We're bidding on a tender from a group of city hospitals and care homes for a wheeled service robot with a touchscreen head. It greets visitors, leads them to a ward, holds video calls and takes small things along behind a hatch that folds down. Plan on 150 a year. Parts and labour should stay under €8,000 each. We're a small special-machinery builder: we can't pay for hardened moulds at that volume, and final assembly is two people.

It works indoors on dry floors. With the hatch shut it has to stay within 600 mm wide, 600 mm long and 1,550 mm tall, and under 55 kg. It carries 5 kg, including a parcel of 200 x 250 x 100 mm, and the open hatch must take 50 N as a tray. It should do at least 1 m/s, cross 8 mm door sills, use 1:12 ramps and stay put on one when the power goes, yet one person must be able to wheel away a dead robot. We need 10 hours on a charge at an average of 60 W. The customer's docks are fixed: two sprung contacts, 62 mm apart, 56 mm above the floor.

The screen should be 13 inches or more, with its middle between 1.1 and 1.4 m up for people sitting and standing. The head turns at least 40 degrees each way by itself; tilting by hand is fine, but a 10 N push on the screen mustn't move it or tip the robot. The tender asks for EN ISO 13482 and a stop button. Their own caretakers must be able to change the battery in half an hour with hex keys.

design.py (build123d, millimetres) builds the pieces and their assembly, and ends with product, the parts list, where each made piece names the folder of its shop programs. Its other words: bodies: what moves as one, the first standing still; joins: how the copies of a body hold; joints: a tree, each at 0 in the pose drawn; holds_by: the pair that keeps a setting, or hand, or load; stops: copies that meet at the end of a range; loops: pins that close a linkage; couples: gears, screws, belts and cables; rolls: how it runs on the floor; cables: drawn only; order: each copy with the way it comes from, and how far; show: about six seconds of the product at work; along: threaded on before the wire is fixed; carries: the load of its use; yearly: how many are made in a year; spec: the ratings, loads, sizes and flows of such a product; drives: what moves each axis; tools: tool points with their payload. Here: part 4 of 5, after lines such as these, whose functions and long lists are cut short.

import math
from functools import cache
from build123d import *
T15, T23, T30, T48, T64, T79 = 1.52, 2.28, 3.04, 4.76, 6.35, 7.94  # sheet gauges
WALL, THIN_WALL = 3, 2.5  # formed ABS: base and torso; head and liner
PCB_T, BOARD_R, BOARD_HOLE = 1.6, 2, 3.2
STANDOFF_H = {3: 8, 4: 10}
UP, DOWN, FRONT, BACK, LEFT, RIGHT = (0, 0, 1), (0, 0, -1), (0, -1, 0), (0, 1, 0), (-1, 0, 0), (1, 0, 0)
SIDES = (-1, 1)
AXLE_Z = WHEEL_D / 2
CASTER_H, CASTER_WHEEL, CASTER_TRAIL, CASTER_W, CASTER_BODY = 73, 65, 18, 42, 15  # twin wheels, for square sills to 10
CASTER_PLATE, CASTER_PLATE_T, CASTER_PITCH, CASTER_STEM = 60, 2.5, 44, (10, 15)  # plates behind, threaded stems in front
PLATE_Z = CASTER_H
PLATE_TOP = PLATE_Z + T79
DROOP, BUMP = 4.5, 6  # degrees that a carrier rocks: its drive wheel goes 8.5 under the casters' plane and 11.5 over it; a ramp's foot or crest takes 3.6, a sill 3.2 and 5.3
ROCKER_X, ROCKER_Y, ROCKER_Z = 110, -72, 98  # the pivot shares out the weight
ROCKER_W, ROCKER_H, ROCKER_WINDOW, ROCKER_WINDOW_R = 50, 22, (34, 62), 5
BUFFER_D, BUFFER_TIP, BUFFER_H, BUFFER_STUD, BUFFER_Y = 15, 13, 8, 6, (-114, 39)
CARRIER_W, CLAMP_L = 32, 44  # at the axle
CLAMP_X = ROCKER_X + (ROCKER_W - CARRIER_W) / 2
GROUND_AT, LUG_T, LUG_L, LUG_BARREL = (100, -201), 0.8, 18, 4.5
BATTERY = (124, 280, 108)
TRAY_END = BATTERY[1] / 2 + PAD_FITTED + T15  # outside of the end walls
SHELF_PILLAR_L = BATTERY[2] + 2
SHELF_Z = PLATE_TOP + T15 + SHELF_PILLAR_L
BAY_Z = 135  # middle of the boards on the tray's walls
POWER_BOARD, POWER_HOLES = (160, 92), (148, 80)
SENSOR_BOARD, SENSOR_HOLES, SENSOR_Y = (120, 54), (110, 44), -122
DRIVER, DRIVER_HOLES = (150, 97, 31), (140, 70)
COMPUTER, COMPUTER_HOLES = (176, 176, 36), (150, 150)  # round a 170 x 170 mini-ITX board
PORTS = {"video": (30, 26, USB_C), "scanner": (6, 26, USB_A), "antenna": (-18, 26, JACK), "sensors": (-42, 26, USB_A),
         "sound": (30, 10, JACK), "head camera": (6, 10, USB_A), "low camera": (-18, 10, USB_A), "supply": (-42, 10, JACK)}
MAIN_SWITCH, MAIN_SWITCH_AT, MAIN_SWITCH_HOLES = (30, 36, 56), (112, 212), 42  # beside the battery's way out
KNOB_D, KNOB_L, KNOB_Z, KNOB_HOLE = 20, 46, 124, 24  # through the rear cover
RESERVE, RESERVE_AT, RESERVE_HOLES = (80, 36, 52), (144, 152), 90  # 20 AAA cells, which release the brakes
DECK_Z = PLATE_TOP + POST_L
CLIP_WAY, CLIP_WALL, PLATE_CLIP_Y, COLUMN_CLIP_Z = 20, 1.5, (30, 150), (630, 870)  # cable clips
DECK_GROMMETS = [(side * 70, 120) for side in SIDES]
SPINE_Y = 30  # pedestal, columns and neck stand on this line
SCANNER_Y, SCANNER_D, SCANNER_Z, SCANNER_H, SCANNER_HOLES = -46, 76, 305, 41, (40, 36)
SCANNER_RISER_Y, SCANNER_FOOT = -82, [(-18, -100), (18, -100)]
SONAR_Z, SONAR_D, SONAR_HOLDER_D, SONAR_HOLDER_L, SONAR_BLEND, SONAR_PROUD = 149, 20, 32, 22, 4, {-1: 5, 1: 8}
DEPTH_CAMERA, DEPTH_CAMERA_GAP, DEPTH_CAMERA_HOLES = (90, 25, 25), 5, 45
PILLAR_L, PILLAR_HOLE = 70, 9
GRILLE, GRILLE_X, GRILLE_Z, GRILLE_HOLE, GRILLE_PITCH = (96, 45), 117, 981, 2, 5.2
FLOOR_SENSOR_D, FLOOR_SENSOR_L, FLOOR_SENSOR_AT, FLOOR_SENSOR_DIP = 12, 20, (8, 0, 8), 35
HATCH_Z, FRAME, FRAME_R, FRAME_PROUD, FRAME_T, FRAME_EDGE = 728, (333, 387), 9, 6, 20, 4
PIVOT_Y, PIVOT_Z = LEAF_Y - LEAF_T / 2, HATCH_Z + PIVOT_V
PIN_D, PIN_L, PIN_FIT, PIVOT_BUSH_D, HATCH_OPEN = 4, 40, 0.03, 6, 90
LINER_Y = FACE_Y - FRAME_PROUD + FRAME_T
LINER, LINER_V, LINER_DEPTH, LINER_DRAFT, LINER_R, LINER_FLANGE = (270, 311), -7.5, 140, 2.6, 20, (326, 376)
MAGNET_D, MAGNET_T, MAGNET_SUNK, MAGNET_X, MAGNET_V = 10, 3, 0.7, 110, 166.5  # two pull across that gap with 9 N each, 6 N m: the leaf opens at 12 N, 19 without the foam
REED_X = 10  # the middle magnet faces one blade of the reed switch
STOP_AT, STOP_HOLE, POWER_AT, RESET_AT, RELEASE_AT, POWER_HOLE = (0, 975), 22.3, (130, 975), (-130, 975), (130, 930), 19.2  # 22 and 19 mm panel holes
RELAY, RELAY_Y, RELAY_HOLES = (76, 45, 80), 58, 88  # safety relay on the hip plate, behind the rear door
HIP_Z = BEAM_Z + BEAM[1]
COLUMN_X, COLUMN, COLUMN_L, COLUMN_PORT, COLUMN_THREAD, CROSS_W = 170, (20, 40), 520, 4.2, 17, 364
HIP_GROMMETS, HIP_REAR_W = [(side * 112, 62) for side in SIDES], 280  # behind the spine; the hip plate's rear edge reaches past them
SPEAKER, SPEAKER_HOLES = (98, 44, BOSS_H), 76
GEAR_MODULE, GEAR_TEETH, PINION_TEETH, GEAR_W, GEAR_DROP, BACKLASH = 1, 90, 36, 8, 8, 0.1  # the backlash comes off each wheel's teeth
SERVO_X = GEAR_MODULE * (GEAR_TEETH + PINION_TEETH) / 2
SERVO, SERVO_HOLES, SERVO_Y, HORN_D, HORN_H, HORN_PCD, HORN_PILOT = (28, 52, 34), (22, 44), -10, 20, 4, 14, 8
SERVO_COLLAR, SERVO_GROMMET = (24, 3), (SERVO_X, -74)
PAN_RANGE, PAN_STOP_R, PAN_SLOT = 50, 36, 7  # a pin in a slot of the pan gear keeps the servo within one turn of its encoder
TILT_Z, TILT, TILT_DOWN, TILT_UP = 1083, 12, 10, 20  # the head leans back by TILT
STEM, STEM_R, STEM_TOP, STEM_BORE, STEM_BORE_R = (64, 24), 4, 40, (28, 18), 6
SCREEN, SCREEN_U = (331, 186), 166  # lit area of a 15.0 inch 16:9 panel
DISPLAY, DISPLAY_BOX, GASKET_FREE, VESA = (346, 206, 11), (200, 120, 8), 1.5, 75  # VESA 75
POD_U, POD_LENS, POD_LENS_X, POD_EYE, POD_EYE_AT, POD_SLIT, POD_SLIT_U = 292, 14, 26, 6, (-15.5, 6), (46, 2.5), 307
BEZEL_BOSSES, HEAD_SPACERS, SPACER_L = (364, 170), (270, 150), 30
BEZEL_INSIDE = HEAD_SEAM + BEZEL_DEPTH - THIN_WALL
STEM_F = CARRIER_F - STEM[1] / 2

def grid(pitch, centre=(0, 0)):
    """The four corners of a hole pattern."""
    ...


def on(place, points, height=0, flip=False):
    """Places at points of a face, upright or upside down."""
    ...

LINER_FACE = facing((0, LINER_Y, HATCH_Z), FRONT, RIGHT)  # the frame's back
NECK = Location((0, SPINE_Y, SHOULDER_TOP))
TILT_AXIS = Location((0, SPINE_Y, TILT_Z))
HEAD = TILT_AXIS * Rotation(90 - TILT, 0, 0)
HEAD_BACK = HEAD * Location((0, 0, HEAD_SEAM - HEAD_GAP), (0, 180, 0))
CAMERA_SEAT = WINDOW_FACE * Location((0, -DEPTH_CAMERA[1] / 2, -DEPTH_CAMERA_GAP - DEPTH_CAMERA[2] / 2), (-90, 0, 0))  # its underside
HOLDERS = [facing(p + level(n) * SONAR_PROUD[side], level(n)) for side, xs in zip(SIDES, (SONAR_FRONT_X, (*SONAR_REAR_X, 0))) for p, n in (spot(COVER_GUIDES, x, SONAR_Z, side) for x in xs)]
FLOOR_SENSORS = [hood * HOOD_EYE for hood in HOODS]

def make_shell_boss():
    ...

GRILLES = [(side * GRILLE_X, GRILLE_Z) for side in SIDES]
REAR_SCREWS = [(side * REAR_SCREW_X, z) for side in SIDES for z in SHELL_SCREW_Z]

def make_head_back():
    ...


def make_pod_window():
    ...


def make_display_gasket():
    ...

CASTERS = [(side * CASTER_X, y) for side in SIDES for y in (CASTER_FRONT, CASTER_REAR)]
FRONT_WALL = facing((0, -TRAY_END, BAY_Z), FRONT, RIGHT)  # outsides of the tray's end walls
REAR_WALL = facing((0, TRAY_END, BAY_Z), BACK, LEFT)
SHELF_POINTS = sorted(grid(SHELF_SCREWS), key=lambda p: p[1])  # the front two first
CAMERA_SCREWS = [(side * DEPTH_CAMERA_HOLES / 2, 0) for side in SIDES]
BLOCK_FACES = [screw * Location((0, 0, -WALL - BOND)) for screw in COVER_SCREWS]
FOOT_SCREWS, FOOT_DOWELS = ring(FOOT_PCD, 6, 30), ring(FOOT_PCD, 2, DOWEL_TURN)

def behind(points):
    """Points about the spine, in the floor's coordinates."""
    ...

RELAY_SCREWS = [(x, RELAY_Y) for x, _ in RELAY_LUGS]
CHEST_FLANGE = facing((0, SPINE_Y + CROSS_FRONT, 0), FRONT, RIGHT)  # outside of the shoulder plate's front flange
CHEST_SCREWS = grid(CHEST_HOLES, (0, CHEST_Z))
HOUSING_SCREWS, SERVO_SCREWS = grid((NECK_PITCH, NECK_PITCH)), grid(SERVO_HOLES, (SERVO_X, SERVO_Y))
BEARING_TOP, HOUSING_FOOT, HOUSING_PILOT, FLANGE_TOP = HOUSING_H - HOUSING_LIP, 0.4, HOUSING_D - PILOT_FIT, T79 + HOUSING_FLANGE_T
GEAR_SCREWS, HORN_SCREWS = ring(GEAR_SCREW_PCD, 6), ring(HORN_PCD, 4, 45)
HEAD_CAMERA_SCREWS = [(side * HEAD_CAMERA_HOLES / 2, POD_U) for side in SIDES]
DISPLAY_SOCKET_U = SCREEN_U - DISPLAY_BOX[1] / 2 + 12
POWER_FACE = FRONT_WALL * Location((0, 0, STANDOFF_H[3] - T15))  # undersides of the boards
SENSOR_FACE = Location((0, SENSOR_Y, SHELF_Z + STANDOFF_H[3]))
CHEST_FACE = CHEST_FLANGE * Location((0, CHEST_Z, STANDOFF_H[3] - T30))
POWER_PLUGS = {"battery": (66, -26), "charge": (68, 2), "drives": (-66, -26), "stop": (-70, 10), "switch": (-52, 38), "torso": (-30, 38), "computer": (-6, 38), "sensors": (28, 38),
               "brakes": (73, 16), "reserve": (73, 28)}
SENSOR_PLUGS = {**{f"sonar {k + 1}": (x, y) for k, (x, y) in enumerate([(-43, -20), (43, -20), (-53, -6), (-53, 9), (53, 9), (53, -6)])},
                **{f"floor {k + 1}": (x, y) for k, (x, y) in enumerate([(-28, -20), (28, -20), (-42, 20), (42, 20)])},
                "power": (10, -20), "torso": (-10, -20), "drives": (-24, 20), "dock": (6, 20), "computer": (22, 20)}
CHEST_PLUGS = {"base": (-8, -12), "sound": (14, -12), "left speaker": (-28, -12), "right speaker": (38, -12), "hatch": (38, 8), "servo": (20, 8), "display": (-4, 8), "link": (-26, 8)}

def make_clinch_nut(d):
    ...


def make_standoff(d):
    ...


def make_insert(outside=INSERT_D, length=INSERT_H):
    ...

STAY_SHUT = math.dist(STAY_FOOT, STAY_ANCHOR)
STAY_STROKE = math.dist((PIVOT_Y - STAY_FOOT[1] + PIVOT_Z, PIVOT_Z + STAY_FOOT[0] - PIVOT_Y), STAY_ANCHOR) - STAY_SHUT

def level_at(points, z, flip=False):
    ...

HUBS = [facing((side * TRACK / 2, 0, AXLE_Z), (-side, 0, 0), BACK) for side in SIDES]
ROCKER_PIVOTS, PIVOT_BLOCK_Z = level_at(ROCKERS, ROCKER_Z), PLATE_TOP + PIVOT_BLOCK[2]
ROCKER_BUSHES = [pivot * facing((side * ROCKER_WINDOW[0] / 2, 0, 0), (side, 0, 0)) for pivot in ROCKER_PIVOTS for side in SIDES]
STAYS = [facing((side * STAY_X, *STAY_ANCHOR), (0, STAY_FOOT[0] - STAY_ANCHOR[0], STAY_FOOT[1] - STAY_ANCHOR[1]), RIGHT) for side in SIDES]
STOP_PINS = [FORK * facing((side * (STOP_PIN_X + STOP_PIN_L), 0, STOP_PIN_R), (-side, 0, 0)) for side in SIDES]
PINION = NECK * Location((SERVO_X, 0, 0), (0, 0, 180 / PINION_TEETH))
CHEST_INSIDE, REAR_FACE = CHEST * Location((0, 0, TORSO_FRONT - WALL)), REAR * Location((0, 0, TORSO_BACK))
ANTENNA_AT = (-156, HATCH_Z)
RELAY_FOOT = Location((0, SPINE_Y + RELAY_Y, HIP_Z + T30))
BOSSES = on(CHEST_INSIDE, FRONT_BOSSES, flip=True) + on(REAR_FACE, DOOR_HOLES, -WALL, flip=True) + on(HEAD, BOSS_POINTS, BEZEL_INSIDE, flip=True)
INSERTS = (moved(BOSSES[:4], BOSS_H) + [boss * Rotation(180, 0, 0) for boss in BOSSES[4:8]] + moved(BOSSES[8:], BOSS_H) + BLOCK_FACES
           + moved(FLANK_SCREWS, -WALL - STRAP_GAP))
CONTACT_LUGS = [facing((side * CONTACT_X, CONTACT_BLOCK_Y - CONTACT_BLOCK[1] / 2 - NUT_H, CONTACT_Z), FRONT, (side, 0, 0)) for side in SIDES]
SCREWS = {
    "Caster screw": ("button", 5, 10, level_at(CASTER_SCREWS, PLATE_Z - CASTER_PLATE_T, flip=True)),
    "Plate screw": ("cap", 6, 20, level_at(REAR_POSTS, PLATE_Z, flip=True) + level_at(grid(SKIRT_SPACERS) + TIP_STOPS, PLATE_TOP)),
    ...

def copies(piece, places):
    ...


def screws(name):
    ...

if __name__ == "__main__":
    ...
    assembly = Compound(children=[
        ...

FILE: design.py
        *copies(make_display_gasket(), on(HEAD, [(0, SCREEN_U)], BEZEL_INSIDE, flip=True)),  # Display gasket
        *copies(make_pod_window(), on(HEAD, [(0, POD_U)], BEZEL_INSIDE, flip=True)),  # Pod window
        HEAD_BACK * make_head_back(),  # Head back-1
        *copies(make_shell_boss(), BOSSES),  # Shell boss
        *copies(make_insert(), INSERTS),  # Insert
        *copies(make_standoff(3), on(FRONT_WALL, grid(POWER_HOLES), -T15) + on(SENSOR_FACE, grid(SENSOR_HOLES), -STANDOFF_H[3]) + on(CHEST_FLANGE, CHEST_SCREWS, -T30)),  # Board standoff
        *copies(make_standoff(4), on(REAR_FACE, REAR_SCREWS, -WALL - STANDOFF_H[4])),  # Back standoff
        *copies(make_clinch_nut(4), level_at(SHELF_POINTS, SHELF_Z - T15, flip=True) + on(REAR_WALL, grid(DRIVER_HOLES), -T15, flip=True)
                + level_at(SCANNER_FOOT, DECK_Z, flip=True) + level_at(behind(RELAY_SCREWS), HIP_Z, flip=True)),  # Clinch nut M4
        *copies(make_clinch_nut(5), on(NECK, HOUSING_SCREWS, -T30, flip=True)),  # Clinch nut M5
        *copies(make_clinch_nut(6), level_at(behind(FOOT_SCREWS), DECK_Z, flip=True)),  # Clinch nut M6
        *screws("Caster screw"),  # Caster screw
        *screws("Pivot block screw"),  # Pivot block screw
        *screws("Plate screw"),  # Plate screw
        *screws("Post screw"),  # Post screw
        *screws("Axle screw"),  # Axle screw
        *screws("Tray screw"),  # Tray screw
        *screws("Ground screw"),  # Ground screw
        *screws("Bracket screw"),  # Bracket screw
        *screws("Sensor screw"),  # Sensor screw
        *screws("Pod screw"),  # Pod screw
        *screws("Board screw"),  # Board screw
        *screws("Driver screw"),  # Driver screw
        *screws("Computer screw"),  # Computer screw
        *screws("Shelf screw"),  # Shelf screw
        *screws("Contact screw"),  # Contact screw
        *screws("Block screw"),  # Block screw
        *screws("Deck screw"),  # Deck screw
        *screws("Cover screw"),  # Cover screw
        *screws("Waist screw"),  # Waist screw
        *screws("Skirt screw"),  # Skirt screw
        *screws("Hip screw"),  # Hip screw
        *screws("Column screw"),  # Column screw
        *screws("Speaker screw"),  # Speaker screw
        *screws("Housing screw"),  # Housing screw
        *screws("Servo screw"),  # Servo screw
        *screws("Pinion screw"),  # Pinion screw
        *screws("Gear screw"),  # Gear screw
        *screws("Yoke screw"),  # Yoke screw
        *screws("Hinge screw"),  # Hinge screw
        *screws("Foot screw"),  # Foot screw
        *screws("Liner screw"),  # Liner screw
        *screws("Strike screw"),  # Strike screw
        *screws("Stile screw"),  # Stile screw
        *screws("Anchor screw"),  # Anchor screw
        *screws("Chest screw"),  # Chest screw
        *screws("Back screw"),  # Back screw
        *screws("Door screw"),  # Door screw
        *screws("Stem screw"),  # Stem screw
        *screws("Carrier screw"),  # Carrier screw
        *screws("Head screw"),  # Head screw
    ])


# ================================================================ the product
def each(name, *numbers):
    """Names of copies: each("Post", 4) is Post-1 to Post-4, each("Post", 3, 4) the last two."""
    first, last = numbers if len(numbers) == 2 else (1, numbers[0] if numbers else len(SCREWS[name][3]))
    return [f"{name}-{k}" for k in range(first, last + 1)]


def one(k, *names):
    return [f"{name}-{k}" for name in names]


def point(place, x=0, y=0, z=0):
    return [round(c, 3) for c in (place * Location((x, y, z))).position]


def axis(place, sign=1):
    return [round(sign * c, 5) for c in Plane(place).z_dir]


def made(material, finish, *names):
    return {name: {"folder": name.lower().replace(" ", "_"), "material": material, "finish": finish} for name in names}


def bought(what, material, finish, grams, threads=()):
    return {"bought": what, "material": material, "finish": finish, "grams": grams, **({"threads": list(threads)} if threads else {})}


def thread(d, start, end, points=((0, 0),), male=False, pitch=None):
    pitch = pitch or {2.5: 0.45, 3: 0.5, 4: 0.7, 5: 0.8, 6: 1, 10: 1.5}[d]
    return [{"male": male, "d": d, "pitch": pitch, "from": [x, y, start], "to": [x, y, end]} for x, y in points]


def put(names, way, travel):
    return {"put": names if isinstance(names, list) else [names], "from": list(way), "travel": travel}


def push(name, places, first=1, travel=30, sign=1):
    """Each copy goes in along its own axis."""
    return [put(f"{name}-{first + k}", axis(place, sign), travel) for k, place in enumerate(places)]


def drive(name, first=1, last=None):
    """Screws of a row go in, those that point one way together."""
    _, _, length, places = SCREWS[name]
    ways = {}
    for k in range(first, (last or len(places)) + 1):
        ways.setdefault(tuple(axis(places[k - 1])), []).append(f"{name}-{k}")
    return [put(names, way, length + 3) for way, names in ways.items()]


def group(name, first, *steps):
    return {"group": name, "steps": [{"put": first if isinstance(first, list) else [first]}, *steps]}


def joined(names, to, how):
    return [[name, to, how] for name in names]


WHITE, BLACK, ALU = "#f3f4f6 paint", "black plastic", "aluminium"
HUB = "brushless hub motor 6.5 inch 24 V 150 W with Hall sensors, 1024-line encoder and spring-applied 3 N m brake"
CASTER = "twin-wheel swivel castor 65 mm with ball race, 50 kg, plate or M10 stem fitting"
STAY = "damped telescopic flap stay 400 N"
HINGE = "flanged torque hinge insert 2.5 N m with hardened, knurled shaft end"
PAN_SERVO = "servo actuator 12 V 10 W, gearbox 212:1, absolute encoder, 3 N m stall"
NECK_BEARING = "ball bearing 6807-2RS"
HUB_FIXED = ("Hub stator", "Brake magnet", "Drum bearing inner", "Cover bearing inner")
HUB_TURNING = ("Hub rotor", "Hub cover", "Brake disc", "Tyre", "Drum bearing outer", "Cover bearing outer")
HANDS, WHEEL_CARRIERS = {1: "left", 2: "right"}, {1: "Left wheel carrier-1", 2: "Wheel carrier-1"}
AHEAD, ASTERN = axis(HEAD), axis(HEAD, -1)


# ---------------------------------------------------------------- the harness, all
BEND, PLUG_H = 3.3, 7  # bend radius in diameters; height of a plug on its board
BAY_LANE, SIDE_LANE, FRONT_LANE = 73, 122, -184  # between battery and wheel carrier, outside the posts, before the tray
CHARGE_LANE, HUB_LANE = BAY_LANE + 6, BAY_LANE + 12
PORT_Y, WAIST_X, CHEST_LANE, IN_CLIP = COMPUTER[1] / 2, 53, -44, CLIP_WALL + CLIP_WAY / 2
COLUMN_LANE = (COLUMN_X, SPINE_Y + COLUMN[1] / 2 + IN_CLIP)


def cable(d, finish, *corners):
    """Straight runs from corner to corner, with a bend at each. A name among the corners is the body that carries those after it."""
    body, stops = "frame", []
    for corner in corners:
        if isinstance(corner, str):
            body = corner
        else:
            stops.append((body, Vector(corner)))
    ways = [(b - a).normalized() for (_, a), (_, b) in zip(stops, stops[1:])]
    through = [(*stops[0], ways[0])]
    for (body, corner), before, after in zip(stops[1:], ways, ways[1:]):
        half = math.radians(before.get_angle(after)) / 2
        reach, rise = BEND * d * math.tan(half), BEND * d * (1 / math.cos(half) - 1)
        through.append((body, corner - before * reach, before))
        if half > 0.3:
            through.append((body, corner + (after - before).normalized() * rise, (before + after).normalized()))
        if half > 0.01:
            through.append((body, corner + after * reach, after))
    through.append((*stops[-1], ways[-1]))
    return {"d": d, "finish": finish, "through": [[body, [round(c, 2) for c in at], [round(c, 4) for c in way]] for body, at, way in through]}


def power_plug(name, y=FRONT_LANE):
    """Out of a plug of the power board, forward."""
    x, start, z = point(POWER_FACE, *POWER_PLUGS[name], PCB_T + PLUG_H)
    return [(x, start, z), (x, y, z)]


def sensor_plug(name, z):
    """Out of a plug of the sensor board, upward."""
    x, y, start = point(SENSOR_FACE, *SENSOR_PLUGS[name], PCB_T + PLUG_H)
    return [(x, y, start), (x, y, z)]


def chest_plug(name, y=CHEST_LANE):
    """Into a plug on the back of the chest board."""
    x, end, z = point(CHEST_FACE, *CHEST_PLUGS[name], -PLUG_H)
    return [(x, y, z), (x, end, z)]


def port(name, x, y):
    """From x, across behind the computer, and straight into one of its sockets."""
    at, height, _ = PORTS[name]
    return [(px, py, SHELF_Z + T23 + height) for px, py in ((x, y), (at, y), (at, PORT_Y))]


def bundled(side, dx, dy, *corners):
    """Corners of the left or right bundle; dx and dy place a lead in it."""
    return [(side * (x + dx), y + dy, z) for x, y, z in corners]


def waist(side, dx, dy, z, top):
    """From a height under the top plate through its grommet and the waist."""
    return bundled(side, dx, dy, (*DECK_GROMMETS[1], z), (*DECK_GROMMETS[1], 280 + dy), (WAIST_X, SPINE_Y, 280 + dy), (WAIST_X, SPINE_Y, top))


def hip(side, dx, dy, z, top):
    """The same, and on through the hip plate."""
    grommet = behind(HIP_GROMMETS)[1]
    return waist(side, dx, dy, z, 395 - dx - dy) + bundled(side, dx, dy, (*grommet, 440 - dx - dy), (*grommet, top))


def column(side, dx, dy, top):
    """Up through a column's clips."""
    return bundled(side, dx, dy, (*COLUMN_LANE, 590), (*COLUMN_LANE, top), *[(COLUMN_LANE[0] - 36, COLUMN_LANE[1], top)] * (top > COLUMN_CLIP_Z[1]))


def riser(side, dx, dy, z, top):
    return hip(side, dx, dy, z, 520) + column(side, dx, dy, top)


def from_port(name, y, dx, dy, top):
    """Out of a socket of the computer, round at y, and up the right column."""
    way = port(name, DECK_GROMMETS[1][0] + dx, y)[::-1]
    return way + riser(1, dx, dy, way[0][2], top)


def relay_terminal(x, y):
    """Down into the safety relay."""
    return [point(RELAY_FOOT, x, y, RELAY[2] + rise) for rise in (27, 0)]


def neck(x, y, z):
    """From a height under the pan gear through the hollow shaft, the tilt axis and the stem."""
    return [(x, SPINE_Y + y, z), "neck", (x, SPINE_Y + y, TILT_Z), "head", point(HEAD, x, STEM_TOP + 12, STEM_F - y)]


def sonar_end(k):
    way = [point(HOLDERS[k - 1], z=-SONAR_HOLDER_L - back) for back in (11, 0)]
    return [over(way[0], 180), *way]


def over(at, z):
    return (at[0], at[1], z)


RED, DARK, PALE, BLUE, YELLOW = "red rubber", "black rubber", "grey rubber", "blue rubber", "yellow rubber"
TERMINAL_X, TERMINAL_Y, SOCKET_U = DRIVER[0] / 2 - 5, TRAY_END + 14, DISPLAY_SOCKET_U - 8
UNDER_PLATE, SWITCH_Y = PLATE_Z - IN_CLIP, MAIN_SWITCH_AT[1] - MAIN_SWITCH[1] / 2
HEAVY_Z, CHARGE_Z = (BAY_Z + POWER_PLUGS[name][1] for name in ("battery", "charge"))
BRAKE_Z, RESERVE_Z = (BAY_Z + POWER_PLUGS[name][1] for name in ("brakes", "reserve"))
OVER_NOSE = ROCKER_Z + ROCKER_H / 2 + 17  # clear of a carrier at the top of its swing
CABLES = [
    cable(6, RED, (BATTERY[0] / 2, 106, KNOB_Z), (120, 106, KNOB_Z), (120, SWITCH_Y, KNOB_Z)),  # battery to main switch, 2 x 4 mm2
    *[cable(6, RED, *power_plug(name), *[(side * x, y, OVER_NOSE) for x, y in ((108, FRONT_LANE), (108, -135), (BAY_LANE, -100))], *[(side * x, y, HEAVY_Z) for x, y in ((BAY_LANE, 90), (104, 126), *end)])
      for name, side, end in (("battery", 1, [(104, SWITCH_Y)]), ("drives", -1, [(104, TERMINAL_Y), (TERMINAL_X, TERMINAL_Y)]))],  # main switch and drive rail, 2 x 4 mm2
    *[cable(5.5, DARK, f"{hand} carrier", (side * (CLAMP_X - CARRIER_W / 2 + 1), 0, AXLE_Z), (side * HUB_LANE, 0, AXLE_Z), "frame", (side * HUB_LANE, -22, 172), (side * HUB_LANE, 100, 172),
            (side * 102, 130, 140), (side * 102, TERMINAL_Y, 140), (side * TERMINAL_X, TERMINAL_Y, 140)) for side, hand in zip(SIDES, HANDS.values())],  # hub motors and brakes, with a loop for the travel
    *[cable(3, finish, point(lug, -LUG_L, 0, LUG_BARREL / 2), point(lug, -LUG_L - 11, 0, LUG_BARREL / 2), point(lug, -LUG_L - 11, 0, 28), (x, 175, UNDER_PLATE), (x, y, UNDER_PLATE),
            (CHARGE_LANE, y, UNDER_PLATE), *[(px, py, CHARGE_Z + dz) for px, py, *_ in ((CHARGE_LANE, y), (CHARGE_LANE, -100), (108, -135), (108, FRONT_LANE + 8), *power_plug("charge", FRONT_LANE + 8)[::-1])])
      for lug, (finish, x, y, dz) in zip(CONTACT_LUGS, ((DARK, -2, -18, -2.5), (RED, 2, -12, 2.5)))],  # charging contacts, 1.5 mm2, under the plate
    cable(3.5, YELLOW, *power_plug("brakes", FRONT_LANE + 8), *[(x, y, BRAKE_Z) for x, y in ((104, FRONT_LANE + 8), (104, -135), (BAY_LANE - 3, -100), (BAY_LANE - 3, 90))],
          *[(x, y, BRAKE_Z) for x, y in ((88, 124), (88, TERMINAL_Y), (TERMINAL_X, TERMINAL_Y))]),  # the driver's two brake outputs, and back to the brake cores of the hub leads
    *[cable(2, finish, *[(x, y, RESERVE_Z + side * 1.25) for x, y, *_ in (*power_plug("reserve", FRONT_LANE + 8), (115, FRONT_LANE + 8), (115, 90), (RESERVE_AT[0], 124 + 3 * side))],
            (RESERVE_AT[0], 124 + 3 * side, PLATE_TOP + RESERVE[2])) for side, finish in zip(SIDES, (RED, DARK))],  # reserve pack, 0.5 mm2
    cable(2.5, "green rubber", *[(x, y, z - 5.5) for x, y, z in power_plug("charge", GROUND_AT[1])], (POWER_PLUGS["charge"][0], GROUND_AT[1], PLATE_TOP + LUG_BARREL / 2),
          (GROUND_AT[0] - LUG_L, GROUND_AT[1], PLATE_TOP + LUG_BARREL / 2)),  # frame to ground, 1.5 mm2
    cable(4, RED, *power_plug("computer", FRONT_LANE - 8), (-6, FRONT_LANE - 8, 198), (-80, FRONT_LANE - 2, 194), (-SIDE_LANE - 6, -125, 198), (-SIDE_LANE, 110, 200), *port("supply", -100, 148)),  # computer, 12 V
    cable(4, RED, *power_plug("sensors", -174), (POWER_PLUGS["sensors"][0], -174, 226), *sensor_plug("power", 226)[::-1]),  # sensor board: 5 V, I2C and four logic lines
    *[cable(2.5, PALE, *sensor_plug(f"sonar {k}", 222), (side * 70, -170, 222), *sonar_end(k)) for k, side in zip((1, 2), SIDES)],  # front sonars
    *[cable(2.5, PALE, *sensor_plug(f"sonar {k}", z), (side * (SIDE_LANE + out), -100, z), (side * (SIDE_LANE + out), 125, z), *([(side * 80, 195, 210)] if out < 10 else []), *sonar_end(k))
      for k, side, out, z in ((3, -1, 12, 220), (4, -1, 8, 224), (5, 1, 8, 224), (6, 1, 12, 220))],  # rear sonars
    cable(2.5, PALE, *sensor_plug("dock", 236), (14, -70, 236), (14, 185, 236), *sonar_end(7)),  # dock receiver
    *[cable(2.5, PALE, *sensor_plug(f"floor {k}", z), (side * (SIDE_LANE + 4), y, z), (side * (SIDE_LANE + 4), DECK_GROMMETS[1][1] + dy, z), *waist(side, 9.5, dy, z, 376),
            (side * 140, SPINE_Y + dy, 430), *[point(FLOOR_SENSORS[k - 1], 2, 0, -FLOOR_SENSOR_L - back) for back in (26, 0)])
      for k, side, y, dy, z in ((1, -1, -112, -2, 230), (2, 1, -112, -2, 230), (3, -1, -102, 2, 227), (4, 1, -102, 2, 227))],  # floor sensors: 5 V, ground and a serial port each
    cable(3, BLUE, *sensor_plug("drives", 234), (-91, -102, 234), (-91, -40, 197), (-91, 105, 197), (-98, TERMINAL_Y, 180), (-98, TERMINAL_Y, 155),
          (-TERMINAL_X, TERMINAL_Y, 155)),  # RS485 and quick stop to the wheel driver
    cable(3.5, BLUE, *sensor_plug("computer", 235), (SIDE_LANE - 5, -108, 235), (SIDE_LANE - 5, 125, 235), *port("sensors", 86, 178)),  # USB of the sensor board
    cable(4, BLUE, point(CAMERA_SEAT, DEPTH_CAMERA[0] / 2, 0, DEPTH_CAMERA[1] / 2), point(CAMERA_SEAT, 72, 0, DEPTH_CAMERA[1] / 2), (SIDE_LANE, -165, 128), (SIDE_LANE, -120, 203),
          (SIDE_LANE, 110, 203), *port("low camera", 100, 162)),  # USB of the low camera
    cable(3, BLUE, (0, SCANNER_Y, SCANNER_Z), (0, SCANNER_Y, 262), (56, SCANNER_Y, 262), (92, 10, 262), (92, 129.5, 259), (70, 129.5, 259), over((70, 129.5), port("scanner", 0, 0)[0][2]),
          *port("scanner", 70, 165)),  # USB of the scanner
    cable(4, YELLOW, *power_plug("stop"), (POWER_PLUGS["stop"][0], FRONT_LANE, 184), (-SIDE_LANE, -138, 211), (-SIDE_LANE, 115.5, 212), *hip(-1, 4.5, -4.5, 212, 590),
          *relay_terminal(-20, 10)),  # safety relay: supply, both relay coils, the servo's 12 V
    cable(3.5, YELLOW, *relay_terminal(-28, -12)[::-1], *column(-1, 0, 8, 924), (0, 84, 975), point(REAR_FACE, *STOP_AT, -38)),  # stop button, both channels
    cable(3, YELLOW, *relay_terminal(28, -12)[::-1], *column(1, 0, 8, 946), (-RESET_AT[0], 92, 975), point(REAR_FACE, *RESET_AT, -30)),  # reset button
    cable(4, YELLOW, *power_plug("switch"), (-52, FRONT_LANE, 200), (-SIDE_LANE, -135, 215), (-SIDE_LANE, 124.5, 220), *riser(-1, 4.5, 4.5, 220, 930), (-POWER_AT[0], 92, 975),
          point(REAR_FACE, *POWER_AT, -30)),  # power button, and two cores for the brake release
    cable(3, YELLOW, *[point(REAR_FACE, POWER_AT[0], POWER_AT[1] - 5, z) for z in (-30, -44)], *[point(REAR_FACE, *RELEASE_AT, z) for z in (-44, -30)]),  # those two, on to the release button
    cable(4.5, RED, *power_plug("torso", FRONT_LANE + 8), (-30, FRONT_LANE + 8, 208), (-72, FRONT_LANE + 22, 208), (-SIDE_LANE + 6, -120, 212), (-SIDE_LANE + 6, 115.5, 205), *riser(-1, -4.5, -4.5, 205, 905),
          (-8, 0, 930), *chest_plug("base")),  # chest board: 12 V, and the servo's
    cable(3, BLUE, *sensor_plug("torso", 236), (-SIDE_LANE + 9, -120, 236), (-SIDE_LANE + 9, 124.5, 215), *riser(-1, -4.5, 4.5, 215, 920), (-28, 0, 950),
          *chest_plug("link")),  # hatch switch, light and servo bus
    cable(5, DARK, *from_port("video", 158, -4.5, 4.5, 940), *neck(4, 1, 940), point(HEAD, 4, SOCKET_U, STEM_F - 1)),  # video and touch

    cable(4, BLUE, *from_port("head camera", 153, 4.5, -2.5, 950), *neck(-3, 4.5, 950), point(HEAD, -3, SOCKET_U - 16, -14), point(HEAD, -3, SCREEN_U, -14),
          point(HEAD, 0, POD_U - 40, 5), point(HEAD, 0, POD_U - 9, 5)),  # head camera
    cable(3, DARK, *from_port("sound", 146, -4.5, -2.5, 905), (14, 0, 925), *chest_plug("sound")),  # sound
    cable(2, DARK, *from_port("antenna", 171, 4.5, 4.5, 655), point(REAR_FACE, ANTENNA_AT[0], 690, -WALL - 2.2), point(REAR_FACE, *ANTENNA_AT, -WALL - 2.2)),  # antenna
    cable(3.5, RED, *chest_plug("display", -30)[::-1], (-4, -30, 955), *neck(-4, -3.5, 955), point(HEAD, -4, SOCKET_U, STEM_F + 3.5)),  # display, 12 V
    cable(3, DARK, point(NECK, SERVO_X, SERVO_Y - SERVO[1] / 2, 18), point(NECK, *SERVO_GROMMET, 18), point(NECK, *SERVO_GROMMET, -32), *chest_plug("servo")),  # pan servo
    *[cable(2.5, DARK, point(CHEST_FLANGE, *grille), (grille[0], -56, GRILLE_Z), *chest_plug(f"{hand} speaker", -56)) for grille, hand in zip(GRILLES, HANDS.values())],  # speakers
    cable(2, PALE, point(LINER_FACE, REED_X, MAGNET_V, -THIN_WALL - 7), (REED_X, -62, HATCH_Z + MAGNET_V), (52, -62, 940), *chest_plug("hatch", -62)),  # hatch switch
]

product = {
    "name": "Wheeled service robot with touchscreen head",
    "yearly": 150,
    "pieces": {
        **made("ABS", WHITE, "Front cover", "Rear cover", "Front skirt", "Rear skirt", "Base cap", "Sonar holder", "Torso front", "Torso back", "Rear door", "Hatch frame", "Hatch leaf",
               "Head bezel", "Head back", "Sensor hood"),
        **made("ABS", "#dcdee1 paint", "Grille", "Neck sleeve"),
        **made("ABS", "white plastic", "Liner", "Screw cup", "Shell boss", "Front block", "Rear block", "Cover strap", "Seam tongue"),
        **made("ABS", BLACK, "Waist core", "Contact block", "Cable hook"),
        **made("acrylic", "#0b0d18 plastic", "Camera window"),  # a grade that passes infrared
        **made("acrylic", "clear", "Pod window"),
        **made("acrylic", "#c4d8ff plastic", "Diffuser"),
        **made("foam", "dark grey foam", "Battery pad", "Hatch seal", "Display gasket"),
        **made("mild steel S235", "black paint", "Bottom plate", "Pedestal foot", "Pedestal tube", "Pedestal crown"),
        **made("mild steel S235", "zinc steel", "Axle cap", "Strike plate", "Hip plate", "Yoke"),
        **made("galvanised steel DX51D", "zinc steel", "Battery tray", "Tray gate"),
        **made("aluminium 5052-H32", ALU, "Shelf", "Top plate", "Camera bracket", "Scanner bracket", "Shoulder plate", "Stay plate", "Head carrier"),
        **made("aluminium 6061-T6", ALU, "Post", "Front post", "Wheel carrier", "Left wheel carrier", "Pivot block", "Neck plate", "Neck housing", "Bearing spacer", "Shaft spacer", "Skirt spacer"),
        **made("aluminium 6061-T6", WHITE, "Head fork"),
        **made("aluminium 6063-T6", ALU, "Column", "Hip beam"),
        **made("stainless steel 303", "stainless steel", "Neck shaft", "Pivot pin"),
        **made("acetal (POM)", "white plastic", "Pan gear", "Pinion", "Tip stop"),
        **made("brass C360", "nickel", "Contact"),
        **made("FR4", "green plastic", "Power board", "Sensor board", "Chest board"),
        "Hub stator": bought(HUB, "steel", "copper", 1450),
        "Hub rotor": bought(HUB, "aluminium", "black paint", 820),
        "Hub cover": bought(HUB, "aluminium", "black paint", 140),
        "Brake magnet": bought(HUB, "steel", "steel", 280),
        "Brake disc": bought(HUB, "steel", "steel", 50),
        "Tyre": bought(HUB, "rubber", "black rubber", 350),
        **{name: bought(HUB, "steel", "steel", 14) for name in ("Drum bearing inner", "Drum bearing outer", "Cover bearing inner", "Cover bearing outer")},
        "Caster plate": bought(CASTER, "steel", "zinc steel", 95),
        "Caster stem": bought(CASTER, "steel", "zinc steel", 48, thread(CASTER_STEM[0], 0, CASTER_STEM[1], male=True)),
        "Caster fork": bought(CASTER, "zinc", "zinc steel", 60),
        "Caster wheel": bought(CASTER, "TPU", "dark grey rubber", 80),
        "Rocker bush": bought("polymer flange bearing 10 x 12 x 9, fibre-filled", "PA6-GF30", "dark grey plastic", 0.7),
        "Pivot bush": bought("polymer flange bearing 4 x 6 x 9", "acetal (POM)", "white plastic", 0.3),
        "Buffer": bought("polyurethane buffer 15 x 8, 70 Shore A, with M4 stud", "TPU", "black rubber", 4, thread(4, 0, -BUFFER_STUD, male=True)),
        "Battery": bought("LiFePO4 battery pack 25.6 V 25 Ah with protection board (BMS), thermistor and XT60 socket", "ABS", "#2457a6 plastic", 5900),
        "Reserve pack": bought("NiMH standby battery 24 V 0.7 Ah in a case with lugs, with thermal fuse", "ABS", "#2f7d4a plastic", 280),
        "Main switch": bought("battery isolator switch 48 V 50 A with extended knob", "PA6", "#c8201c plastic", 90),
        "Safety relay": bought("two-channel safety relay 18 to 32 V 2 W with monitored reset, one instant and two delayed contacts of 6 A", "PC", "#e8c21a plastic", 300),
        "Wheel driver": bought("two-axis hub motor servo driver 24 V, 15 A rated and 30 A peak each, two high-side brake outputs, quick-stop input, terminated RS485", "aluminium", "black paint", 430),
        "Computer": bought("mini-ITX computer 12 V 25 W with fan and Wi-Fi", "aluminium", "dark grey paint", 1100, thread(4, 0, 8, grid(COMPUTER_HOLES))),
        "Scanner": bought("laser scanner 360 degrees 12 m, 5 V 2 W, USB", "PC", BLACK, 190, thread(3, 0, 7, grid(SCANNER_HOLES))),
        "Depth camera": bought("stereo depth camera 5 V 2 W, USB 3", "aluminium", "dark grey paint", 72, thread(3, 0, 7, CAMERA_SCREWS)),
        "Sonar": bought("ultrasonic range sensor 40 kHz 5 V 0.05 W", "ABS", "white plastic", 12),
        "Dock receiver": bought("infrared docking receiver with left and right zones, 5 V 0.1 W, RS485", "PC", BLACK, 10),
        "Floor sensor": bought("time-of-flight range sensor, 8 x 8 zones over 45 degrees, 4 m, 5 V 0.3 W, UART at 3.3 V", "PC", BLACK, 6),
        "Speaker": bought("boxed speaker 8 ohm 3 W", "ABS", BLACK, 85, thread(3, 0, 7, [(side * SPEAKER_HOLES / 2, 0) for side in SIDES])),
        "Display": bought("15.0 inch 16:9 touch display 12 V 10 W, open frame, VESA 75", "glass", "#e6d6f2 plastic", 1450, thread(4, 0, 8, grid((VESA, VESA)))),
        "Head camera": bought("camera module with depth sensor and microphones 5 V 2 W, USB", "ABS", BLACK, 35, thread(3, 0, 7, [(x, 0) for x, _ in HEAD_CAMERA_SCREWS])),
        "Antenna": bought("self-adhesive Wi-Fi antenna", "PET", BLACK, 3),
        "Hatch switch": bought("reed switch 24 V 0.5 A", "ABS", "white plastic", 4),
        "Stop button": bought("emergency stop button 22 mm, latching, two NC contacts 36 V 3 A", "PC", "#c8201c plastic", 45, thread(22, 0, -14, male=True, pitch=1.5)),
        "Stop button nut": bought("panel nut M22x1.5", "PA6", BLACK, 3, thread(22, 0, 5, pitch=1.5)),
        "Power button": bought("latching push switch 19 mm 36 V 5 A", "stainless steel 304", "stainless steel", 20, thread(19, 0, -14, male=True, pitch=1)),
        **{name: bought("momentary push switch 19 mm 36 V 2 A", "stainless steel 304", "stainless steel", 20, thread(19, 0, -14, male=True, pitch=1)) for name in ("Reset button", "Release button")},
        "Power button nut": bought("panel nut M19x1", "brass", "nickel", 4, thread(19, 0, 3, pitch=1)),
        "Stay tube": bought(STAY, "aluminium", ALU, 40),
        "Stay rod": bought(STAY, "steel", "chrome", 25),
        "Stay anchor": bought(STAY, "steel", "nickel", 6, thread(4, 0, 8)),
        "Anchor spacer": bought("round spacer 14 x 4.5 x 8", "aluminium", ALU, 3),
        "Stop pin": bought("hardened dowel pin 5 m6 x 16", "hardened shaft steel", "steel", 2.5),
        "Diamond pin": bought("ground diamond dowel pin 6 m6 x 12", "hardened shaft steel", "steel", 2),
        "Pivot diamond pin": bought("ground diamond dowel pin 4 m6 x 12", "hardened shaft steel", "steel", 1),
        "Stay foot": bought(STAY, "steel", "nickel", 15),
        "Hinge housing": bought(HINGE, "zinc", "nickel", 7),
        "Hinge shaft": bought(HINGE, "steel", "steel", 8),
        "Pan servo": bought(PAN_SERVO, "aluminium", BLACK, 76, thread(2.5, 0, 7, grid(SERVO_HOLES, (0, SERVO_Y)))),
        "Servo horn": bought(PAN_SERVO, "aluminium", ALU, 9, thread(2.5, -HORN_H, 8 - HORN_H, HORN_SCREWS)),
        "Neck bearing inner": bought(NECK_BEARING, "steel", "steel", 11),
        "Neck bearing outer": bought(NECK_BEARING, "steel", "steel", 18),
        "Shelf pillar": bought("hexagon spacer M4x110, male and female", "steel", "zinc steel", 35, thread(4, 0, -6, male=True) + thread(4, SHELF_PILLAR_L, SHELF_PILLAR_L - 10)),
        "Waist pillar": bought("hexagon spacer M4x70, male and female", "steel", "zinc steel", 22, thread(4, 0, -6, male=True) + thread(4, PILLAR_L, PILLAR_L - 10)),
        "Head spacer": bought("hexagon spacer M4x30, male and female", "aluminium", ALU, 4, thread(4, 0, -6, male=True) + thread(4, SPACER_L, SPACER_L - 10)),
        "Ground lug": bought("serrated ring terminal M4 for 1.5 mm2", "brass", "nickel", 1),
        "Contact lug": bought("ring terminal M5 for 1.5 mm2", "brass", "nickel", 1),
        "Cable clip": bought("self-adhesive cable clip 20 x 20", "PA6", "white plastic", 2),
        "Deck grommet": bought("cable grommet 24 for 5 mm plate", "rubber", "black rubber", 4),
        "Torso grommet": bought("cable grommet 24 for 3 mm plate", "rubber", "black rubber", 3),
        **{name: {"bought": what} for name, what in {
            "Dowel": "ISO2338 6x12", "Yoke dowel": "ISO2338 4x12", "Pan stop pin": "ISO2338 6x24", "Magnet": "MAGNET 10x3", "Contact nut": "ISO4032 M5", "Insert": "INSERT M4x6",
            "Rocker pin": "ISO2338 10x50", "Pivot dowel": "ISO2338 4x12", "Rocker set screw": "ISO4026 M5x6", "Leaf set screw": "ISO4026 M3x6", "Leaf insert": "INSERT M3x4",
            "Board standoff": "STANDOFF M3x8", "Back standoff": "STANDOFF M4x10", "Clinch nut M4": "CLINCH M4", "Clinch nut M5": "CLINCH M5", "Clinch nut M6": "CLINCH M6"}.items()},
        **{name: {"bought": {"cap": "ISO4762 M", "button": "ISO7380 M", "tapping": "TAPPING "}[kind] + f"{d}x{length}"} for name, (kind, d, length, _) in SCREWS.items()},
        "Cover screw": {"bought": "ISO7380 M4x10", "finish": "stainless steel"},
    },
    "bodies": {
        "frame": ["Bottom plate-1"],
        **{f"{hand} carrier": [WHEEL_CARRIERS[k]] + one(k, "Caster stem", "Axle cap", *HUB_FIXED) + each("Rocker bush", 2 * k - 1, 2 * k) + each("Axle screw", 4 * k - 3, 4 * k)
           for k, hand in HANDS.items()},
        **{f"{hand} wheel": one(k, *HUB_TURNING) for k, hand in HANDS.items()},
        **{f"caster {part} {k}": one(k, f"Caster {part}") for k in range(1, 5) for part in ("fork", "wheel")},
        "hatch": ["Hatch leaf-1", *each("Pivot pin", 2), *each("Leaf insert", 2), *each("Leaf set screw", 2), *each("Magnet", 3), *each("Stay foot", 2), *each("Foot screw")],
        **{f"{hand} stay {part}": one(k, f"Stay {part}") for k, hand in HANDS.items() for part in ("tube", "rod")},
        "neck": [*one(1, "Neck shaft", "Pan gear", "Yoke", "Neck sleeve"), "Shaft spacer-1", *each("Neck bearing inner", 2), *each("Hinge shaft", 2), *each("Gear screw"), *each("Yoke screw"),
                 *each("Yoke dowel", 2)],
        "pinion": ["Pinion-1", "Servo horn-1", *each("Pinion screw")],
        "head": [*one(1, "Head fork", "Head carrier", "Display", "Head camera", "Head bezel", "Display gasket", "Pod window", "Head back"), *each("Hinge housing", 2),
                 *each("Stop pin", 2), *each("Head spacer", 4), *each("Shell boss", 9, 12), *each("Insert", 9, 12), *each("Stem screw"),
                 *each("Carrier screw"), *each("Head screw"), *each("Pod screw"), *each("Hinge screw")],
    },
    # Screws in metal are also set with medium thread locker, which is not listed as a join
    "joins": [
        ["Pedestal foot-1", "Pedestal tube-1", "weld"], ["Pedestal crown-1", "Pedestal tube-1", "weld"],  # MAG fillets
        *[[f"Rocker bush-{k}", WHEEL_CARRIERS[(k + 1) // 2], "press"] for k in range(1, 5)],
        *[[*one(k, pin, "Pivot block"), "press"] for k in HANDS for pin in ("Pivot dowel", "Pivot diamond pin")],
        *joined(each("Board standoff", 4) + each("Clinch nut M4", 2), "Battery tray-1", "press"), *joined(each("Clinch nut M4", 3, 8), "Tray gate-1", "press"),
        *[[f"Cable hook-{k}", post, "glue"] for k, post in enumerate(one(1, "Front post", "Post") + one(2, "Front post", "Post"), 1)], ["Base cap-1", "Waist core-1", "glue"],
        *joined(each("Cable clip", 2), "Bottom plate-1", "glue"), *joined(each("Cable clip", 3, 4), "Column-1", "glue"), *joined(each("Cable clip", 5, 6), "Column-2", "glue"),
        *joined(each("Board standoff", 5, 8), "Shelf-1", "press"), ["Battery pad-1", "Battery tray-1", "glue"], ["Battery pad-2", "Tray gate-1", "glue"],
        *joined(each("Clinch nut M4", 9, 10) + each("Clinch nut M6", 6) + one(1, "Dowel", "Diamond pin"), "Top plate-1", "press"),
        *joined(each("Deck grommet", 2), "Top plate-1", "snap"), *joined(each("Torso grommet", 2), "Hip plate-1", "snap"), ["Torso grommet-3", "Shoulder plate-1", "snap"],
        *joined(one(1, "Back standoff") + one(3, "Back standoff") + each("Clinch nut M4", 11, 12), "Hip plate-1", "press"),
        *joined(one(2, "Back standoff") + one(4, "Back standoff") + each("Board standoff", 9, 12) + each("Clinch nut M5", 4), "Shoulder plate-1", "press"),
        *[[f"Insert-{k + 1}", host, "press"] for k, host in enumerate(each("Shell boss", 12) + each("Front block", 2) + each("Rear block", 2) + each("Cover strap", 2))],  # knurled and melted in
        *joined(each("Sonar holder", 2) + each("Cover strap", 2) + ["Camera window-1"], "Front cover-1", "glue"), *joined(each("Sonar holder", 3, 7), "Rear cover-1", "glue"),
        *[[f"Sonar-{k}", f"Sonar holder-{k}", "glue"] for k in range(1, 7)], ["Dock receiver-1", "Sonar holder-7", "glue"],
        *[[*one(k, "Floor sensor", "Sensor hood"), "glue"] for k in range(1, 5)],
        *joined(each("Screw cup", 2), "Front skirt-1", "glue"), *joined(each("Screw cup", 3, 4), "Rear skirt-1", "glue"),
        *joined(each("Shell boss", 4) + each("Grille", 2) + each("Seam tongue", 6) + each("Sensor hood", 2) + one(1, "Diffuser", "Hatch frame"), "Torso front-1", "glue"),
        *joined(each("Shell boss", 5, 8) + each("Seam tongue", 7, 10) + each("Sensor hood", 3, 4) + ["Antenna-1"], "Torso back-1", "glue"),
        *joined(each("Shell boss", 9, 12) + one(1, "Display gasket", "Pod window"), "Head bezel-1", "glue"),
        *joined(each("Pivot bush", 2), "Hatch frame-1", "press"), *joined(each("Leaf insert", 2), "Hatch leaf-1", "press"), *joined(each("Magnet", 3), "Hatch leaf-1", "glue"),
        *joined(one(1, "Hatch seal", "Hatch switch"), "Liner-1", "glue"),
        *joined(each("Neck bearing outer", 2), "Neck housing-1", "press"), *joined(each("Neck bearing inner", 2), "Neck shaft-1", "press"),
        ["Pan stop pin-1", "Neck plate-1", "press"], *joined(each("Yoke dowel", 2), "Neck shaft-1", "press"), *joined(each("Stop pin", 2), "Head fork-1", "press"),
        *joined(each("Hinge shaft", 2), "Yoke-1", "press"),  # knurled; a clamp across both flanges presses them in, so that the neck's bearings take no load
    ],
    "joints": [
        *[{"name": f"{hand} suspension", "type": "hinge", "on": "frame", "moves": f"{hand} carrier", "at": point(ROCKER_PIVOTS[k - 1]), "axis": RIGHT,
           "range": [-DROOP, BUMP]} for k, hand in HANDS.items()],
        *[{"name": f"{hand} wheel", "type": "hinge", "on": f"{hand} carrier", "moves": f"{hand} wheel", "at": point(HUBS[k - 1]), "axis": RIGHT} for k, hand in HANDS.items()],
        *[{"name": f"caster swivel {k}", "type": "hinge", "on": body, "moves": f"caster fork {k}", "at": [*CASTERS[k - 1], CASTER_H - 10], "axis": UP}
          for k, body in enumerate(("left carrier", "frame", "right carrier", "frame"), 1)],
        *[{"name": f"caster roll {k}", "type": "hinge", "on": f"caster fork {k}", "moves": f"caster wheel {k}", "at": [x, y + CASTER_TRAIL, CASTER_WHEEL / 2], "axis": RIGHT}
          for k, (x, y) in enumerate(CASTERS, 1)],
        # A hand moves the hatch; two magnets hold it shut on their strike plates, and its stays hold it open
        {"name": "hatch", "type": "hinge", "on": "frame", "moves": "hatch", "at": [0, PIVOT_Y, PIVOT_Z], "axis": RIGHT, "range": [0, HATCH_OPEN], "holds_by": "hand"},
        *[{"name": f"{hand} stay swing", "type": "hinge", "on": "frame", "moves": f"{hand} stay tube", "at": point(STAYS[k - 1]), "axis": RIGHT} for k, hand in HANDS.items()],
        *[{"name": f"{hand} stay stroke", "type": "slide", "on": f"{hand} stay tube", "moves": f"{hand} stay rod", "at": point(STAYS[k - 1], z=STAY_SHUT - 40),
           "axis": axis(STAYS[k - 1]), "range": [0, STAY_STROKE]} for k, hand in HANDS.items()],
        {"name": "head pan", "type": "hinge", "on": "frame", "moves": "neck", "at": point(NECK, z=BEARING_TOP / 2), "axis": UP, "range": [-PAN_RANGE, PAN_RANGE]},
        {"name": "pinion", "type": "hinge", "on": "frame", "moves": "pinion", "at": point(PINION), "axis": UP},
        {"name": "head tilt", "type": "hinge", "on": "neck", "moves": "head", "at": point(TILT_AXIS), "axis": LEFT, "range": [-TILT - TILT_DOWN, TILT_UP - TILT],
         "holds_by": ["Hinge housing-1", "Hinge shaft-1"]},
    ],
    "stops": [
        *[{"joint": f"{hand} suspension", "at": -DROOP, "between": [WHEEL_CARRIERS[k], f"Buffer-{2 * k}"]} for k, hand in HANDS.items()],
        *[{"joint": f"{hand} suspension", "at": BUMP, "between": [WHEEL_CARRIERS[k], f"Buffer-{2 * k - 1}"]} for k, hand in HANDS.items()],
        {"joint": "hatch", "at": 0, "between": ["Hatch leaf-1", "Strike plate-1"]},
        {"joint": "hatch", "at": HATCH_OPEN, "between": ["Stay rod-1", "Stay tube-1"]},
        *[{"joint": "head pan", "at": side * PAN_RANGE, "between": ["Pan stop pin-1", "Pan gear-1"]} for side in SIDES],
        *[{"joint": "head tilt", "at": at, "between": ["Stop pin-1", "Yoke-1"]} for at in (-TILT - TILT_DOWN, TILT_UP - TILT)],
    ],
    "loops": [{"between": [f"{hand} stay rod", "hatch"], "at": point(STAYS[k - 1], z=STAY_SHUT), "axis": RIGHT} for k, hand in HANDS.items()],
    "couples": [{"follows": "pinion", "drive": "head pan", "ratio": -GEAR_TEETH / PINION_TEETH, "between": ["Pinion-1", "Pan gear-1"]}],
    "rolls": {"along": FRONT, "wheels": [*[[f"{hand} wheel", f"Tyre-{k}"] for k, hand in HANDS.items()], *[[f"caster roll {k}", f"Caster wheel-{k}"] for k in range(1, 5)]]},
    # The pan servo's current limit sets its peak, so that the head pinches nobody. The wheel driver's limit sets the wheels' speed, 1.05 m/s.
    "drives": [
        *[{"joint": f"{hand} wheel", "by": one(k, "Hub stator", "Hub rotor"), "rated": 4, "peak": 10, "speed": 729, "brake": True} for k, hand in HANDS.items()],
        {"joint": "head pan", "by": ["Pan servo-1", "Servo horn-1"], "rated": 1.2, "peak": 3, "speed": 45, "brake": False},
    ],
    "tools": [{"on": "Liner-1", "at": [0, LINER_Y + LINER_DEPTH / 2, HATCH_Z + LINER_V - LINER[1] / 2], "payload_kg": 5}],
    "carries": [{"on": ["Liner-1"], "newtons": 50}],
    # Rails: battery 25.6 V through the main switch, a 30 A blade fuse and a shunt; the dock's contacts charge it at 8 A through a 10 A fuse and two ideal diodes in series.
    # Drive rail 25.6 V, 20 A peak, behind two relays in series: wheel driver, then each hub motor's lead (phases, brake, Hall sensors, encoder).
    # A third relay puts the precharge resistor and its fuse across the second for half a second; the safety relay feeds its coil too.
    # Brakes, 24 V 0.35 A each: through diodes on the power board, from the driver or, by a 1 A fuse and the release button, from the reserve pack, which the dock keeps charged.
    # That needs neither the battery, the main switch nor the safety relay, and gives the motors nothing.
    # The stop button's two contacts are the two channels of the safety relay. It cuts the pan servo's 12 V at once, which also orders the wheel driver's quick stop and tells the sensor board,
    # and drops all three relays 0.8 s later, so that the brakes close. Only the reset button closes it again. The sensor board reads the voltage behind each relay, and finds a welded contact.
    # The power button, behind a 7.5 A fuse, starts three converters; the sensor board holds them on until the computer has shut down. 12 V 5 A feeds the computer with its fan and USB loads;
    # 12 V 3 A runs up the left column to the chest board and the display, and through the safety relay to the pan servo.
    # 5 V 3 A from the power board: sensor board, sonars, floor sensors, dock receiver. The chest board makes its own 5 V for amplifier, speakers and light, and passes on the hatch switch.
    # With its tilt sensor, the sensor board sets the wheel driver to half speed and half braking on a ramp, quick stop included.
    # The sensor board counts the battery's charge and reads the dock's voltage over I2C at 3.3 V, in its supply lead; each floor sensor has a serial port of its own there.
    # USB from the computer: scanner, depth camera and the sensor board's data; up the right column: head camera, touch and video, sound, antenna. RS485 links sensor board, wheel driver, dock receiver and servo.
    # A wire from the minus of the charge plug ties the bottom plate to ground; plated mounting holes do so for the tray and the shoulder plate.
    # Each lead is drawn as one round cable to its socket, without its plug, its cores and its spare length behind the covers
    "cables": CABLES,
    "order": [
        {"put": ["Bottom plate-1"]},
        *[put([f"Caster plate-{k}", *one(2 * k, "Caster fork", "Caster wheel")], DOWN, 20) for k in HANDS], *drive("Caster screw"), put(each("Buffer", 4), UP, 10),
        *[step for k, hand in HANDS.items() for step in (
            group(f"{hand} pivot", f"Pivot block-{k}", put(one(k, "Pivot dowel", "Pivot diamond pin"), DOWN, 10)),
            group(f"{hand} carrier", WHEEL_CARRIERS[k], *push("Rocker bush", ROCKER_BUSHES[:2], 2 * k - 1, 12, -1), put(f"@{hand} pivot", DOWN, 30), put(f"Rocker pin-{k}", RIGHT, 55),
                  put(f"Rocker set screw-{k}", UP, 10)),
            put(f"@{hand} carrier", UP, 30), put([f"Caster stem-{k}", *one(2 * k - 1, "Caster fork", "Caster wheel")], DOWN, 20),
            put(one(k, *HUB_FIXED, *HUB_TURNING), axis(HUBS[k - 1], -1), 110), put(f"Axle cap-{k}", DOWN, 20))],
        *drive("Pivot block screw"), *drive("Axle screw"),
        put("Ground lug-1", UP, 10), *drive("Ground screw"), put(each("Skirt spacer", 4) + each("Tip stop", 2), DOWN, 10), *drive("Plate screw", 3, 8), put("Main switch-1", UP, 20), *drive("Bracket screw", 5, 6),
        put("Reserve pack-1", UP, 20), *drive("Bracket screw", 9, 10),
        group("contacts", "Contact block-1", put(each("Contact", 2), BACK, 30), put(each("Contact nut", 2), FRONT, 15), put(each("Contact lug", 2), FRONT, 10),
              put(each("Contact nut", 3, 4), FRONT, 10)),
        put("@contacts", DOWN, 20), *drive("Contact screw"), put(each("Cable clip", 2), DOWN, 10),
        group("low camera", "Camera bracket-1", put("Depth camera-1", axis(CAMERA_SEAT), 20), *drive("Sensor screw", 1, 2)), put("@low camera", UP, 30), *drive("Bracket screw", 1, 2),
        group("tray", "Battery tray-1", put(each("Board standoff", 4), BACK, 12), put(each("Clinch nut M4", 2), DOWN, 5), put("Battery pad-1", BACK, 10),
              put("Power board-1", FRONT, 30), *drive("Board screw", 1, 4)),
        put("@tray", UP, 130), *drive("Tray screw", 1, 2), put(each("Shelf pillar", 2), UP, 10),
        group("shelf", "Shelf-1", put(each("Board standoff", 5, 8), DOWN, 12), put("Computer-1", UP, 20), *drive("Computer screw"),
              put("Sensor board-1", UP, 40), *drive("Board screw", 5, 8)),
        put("@shelf", UP, 30), *drive("Shelf screw", 1, 2), *drive("Shelf screw", 5, 6),
        put(each("Post", 2) + each("Front post", 2), UP, 170), *drive("Plate screw", 1, 2), *drive("Post screw"), put(each("Cable hook", 4), UP, 65),
        group("deck", "Top plate-1", put(each("Clinch nut M6", 6) + each("Clinch nut M4", 9, 10), DOWN, 5), put(one(1, "Dowel", "Diamond pin"), UP, 10), put(each("Deck grommet", 2), UP, 10),
              put(each("Front block", 2) + each("Rear block", 2), UP, 10), *push("Insert", BLOCK_FACES, 13, 10), *drive("Block screw")),
        put("@deck", UP, 20), *drive("Deck screw", 1, 4),
        group("pedestal", "Pedestal foot-1", put("Pedestal tube-1", UP, 20), put("Pedestal crown-1", UP, 20)), put("@pedestal", UP, 30), *drive("Deck screw", 5, 10),
        group("scanner", "Scanner bracket-1", put("Scanner-1", UP, 10), *drive("Sensor screw", 3, 6)), put("@scanner", UP, 30), *drive("Bracket screw", 3, 4),
        *[group(f"boss {k}", f"Shell boss-{k}", *push("Insert", INSERTS[k - 1:k], k, 10)) for k in range(1, 13)],
        put(each("Waist pillar", 2), UP, 10), group("waist", "Waist core-1", put("Base cap-1", DOWN, 10)), put("@waist", UP, 180), *drive("Waist screw"),
        group("hips", "Hip plate-1", put(one(1, "Back standoff") + one(3, "Back standoff"), FRONT, 14), put(each("Clinch nut M4", 11, 12), DOWN, 5), put(each("Torso grommet", 2), UP, 10),
              put("Hip beam-1", DOWN, 20), put(each("Column", 2), UP, 20), put(each("Column screw", 4), DOWN, 45), put(each("Cable clip", 3, 6), BACK, 10)),
        put("@hips", UP, 20), put(each("Hip screw"), UP, 45), put("Safety relay-1", UP, 20), *drive("Bracket screw", 7, 8),
        group("pan shaft", "Neck shaft-1", put(each("Yoke dowel", 2), UP, 10)),
        group("pan bearings", "Neck housing-1", put(one(2, "Neck bearing outer", "Neck bearing inner"), DOWN, 50), put("Bearing spacer-1", DOWN, 45), put("Shaft spacer-1", DOWN, 45),
              put(one(1, "Neck bearing outer", "Neck bearing inner"), DOWN, 15), put("@pan shaft", UP, 55)),
        group("neck plate", "Neck plate-1", put("Pan stop pin-1", DOWN, 10)),
        group("fork", "Head fork-1", *push("Stop pin", STOP_PINS, sign=-1)),
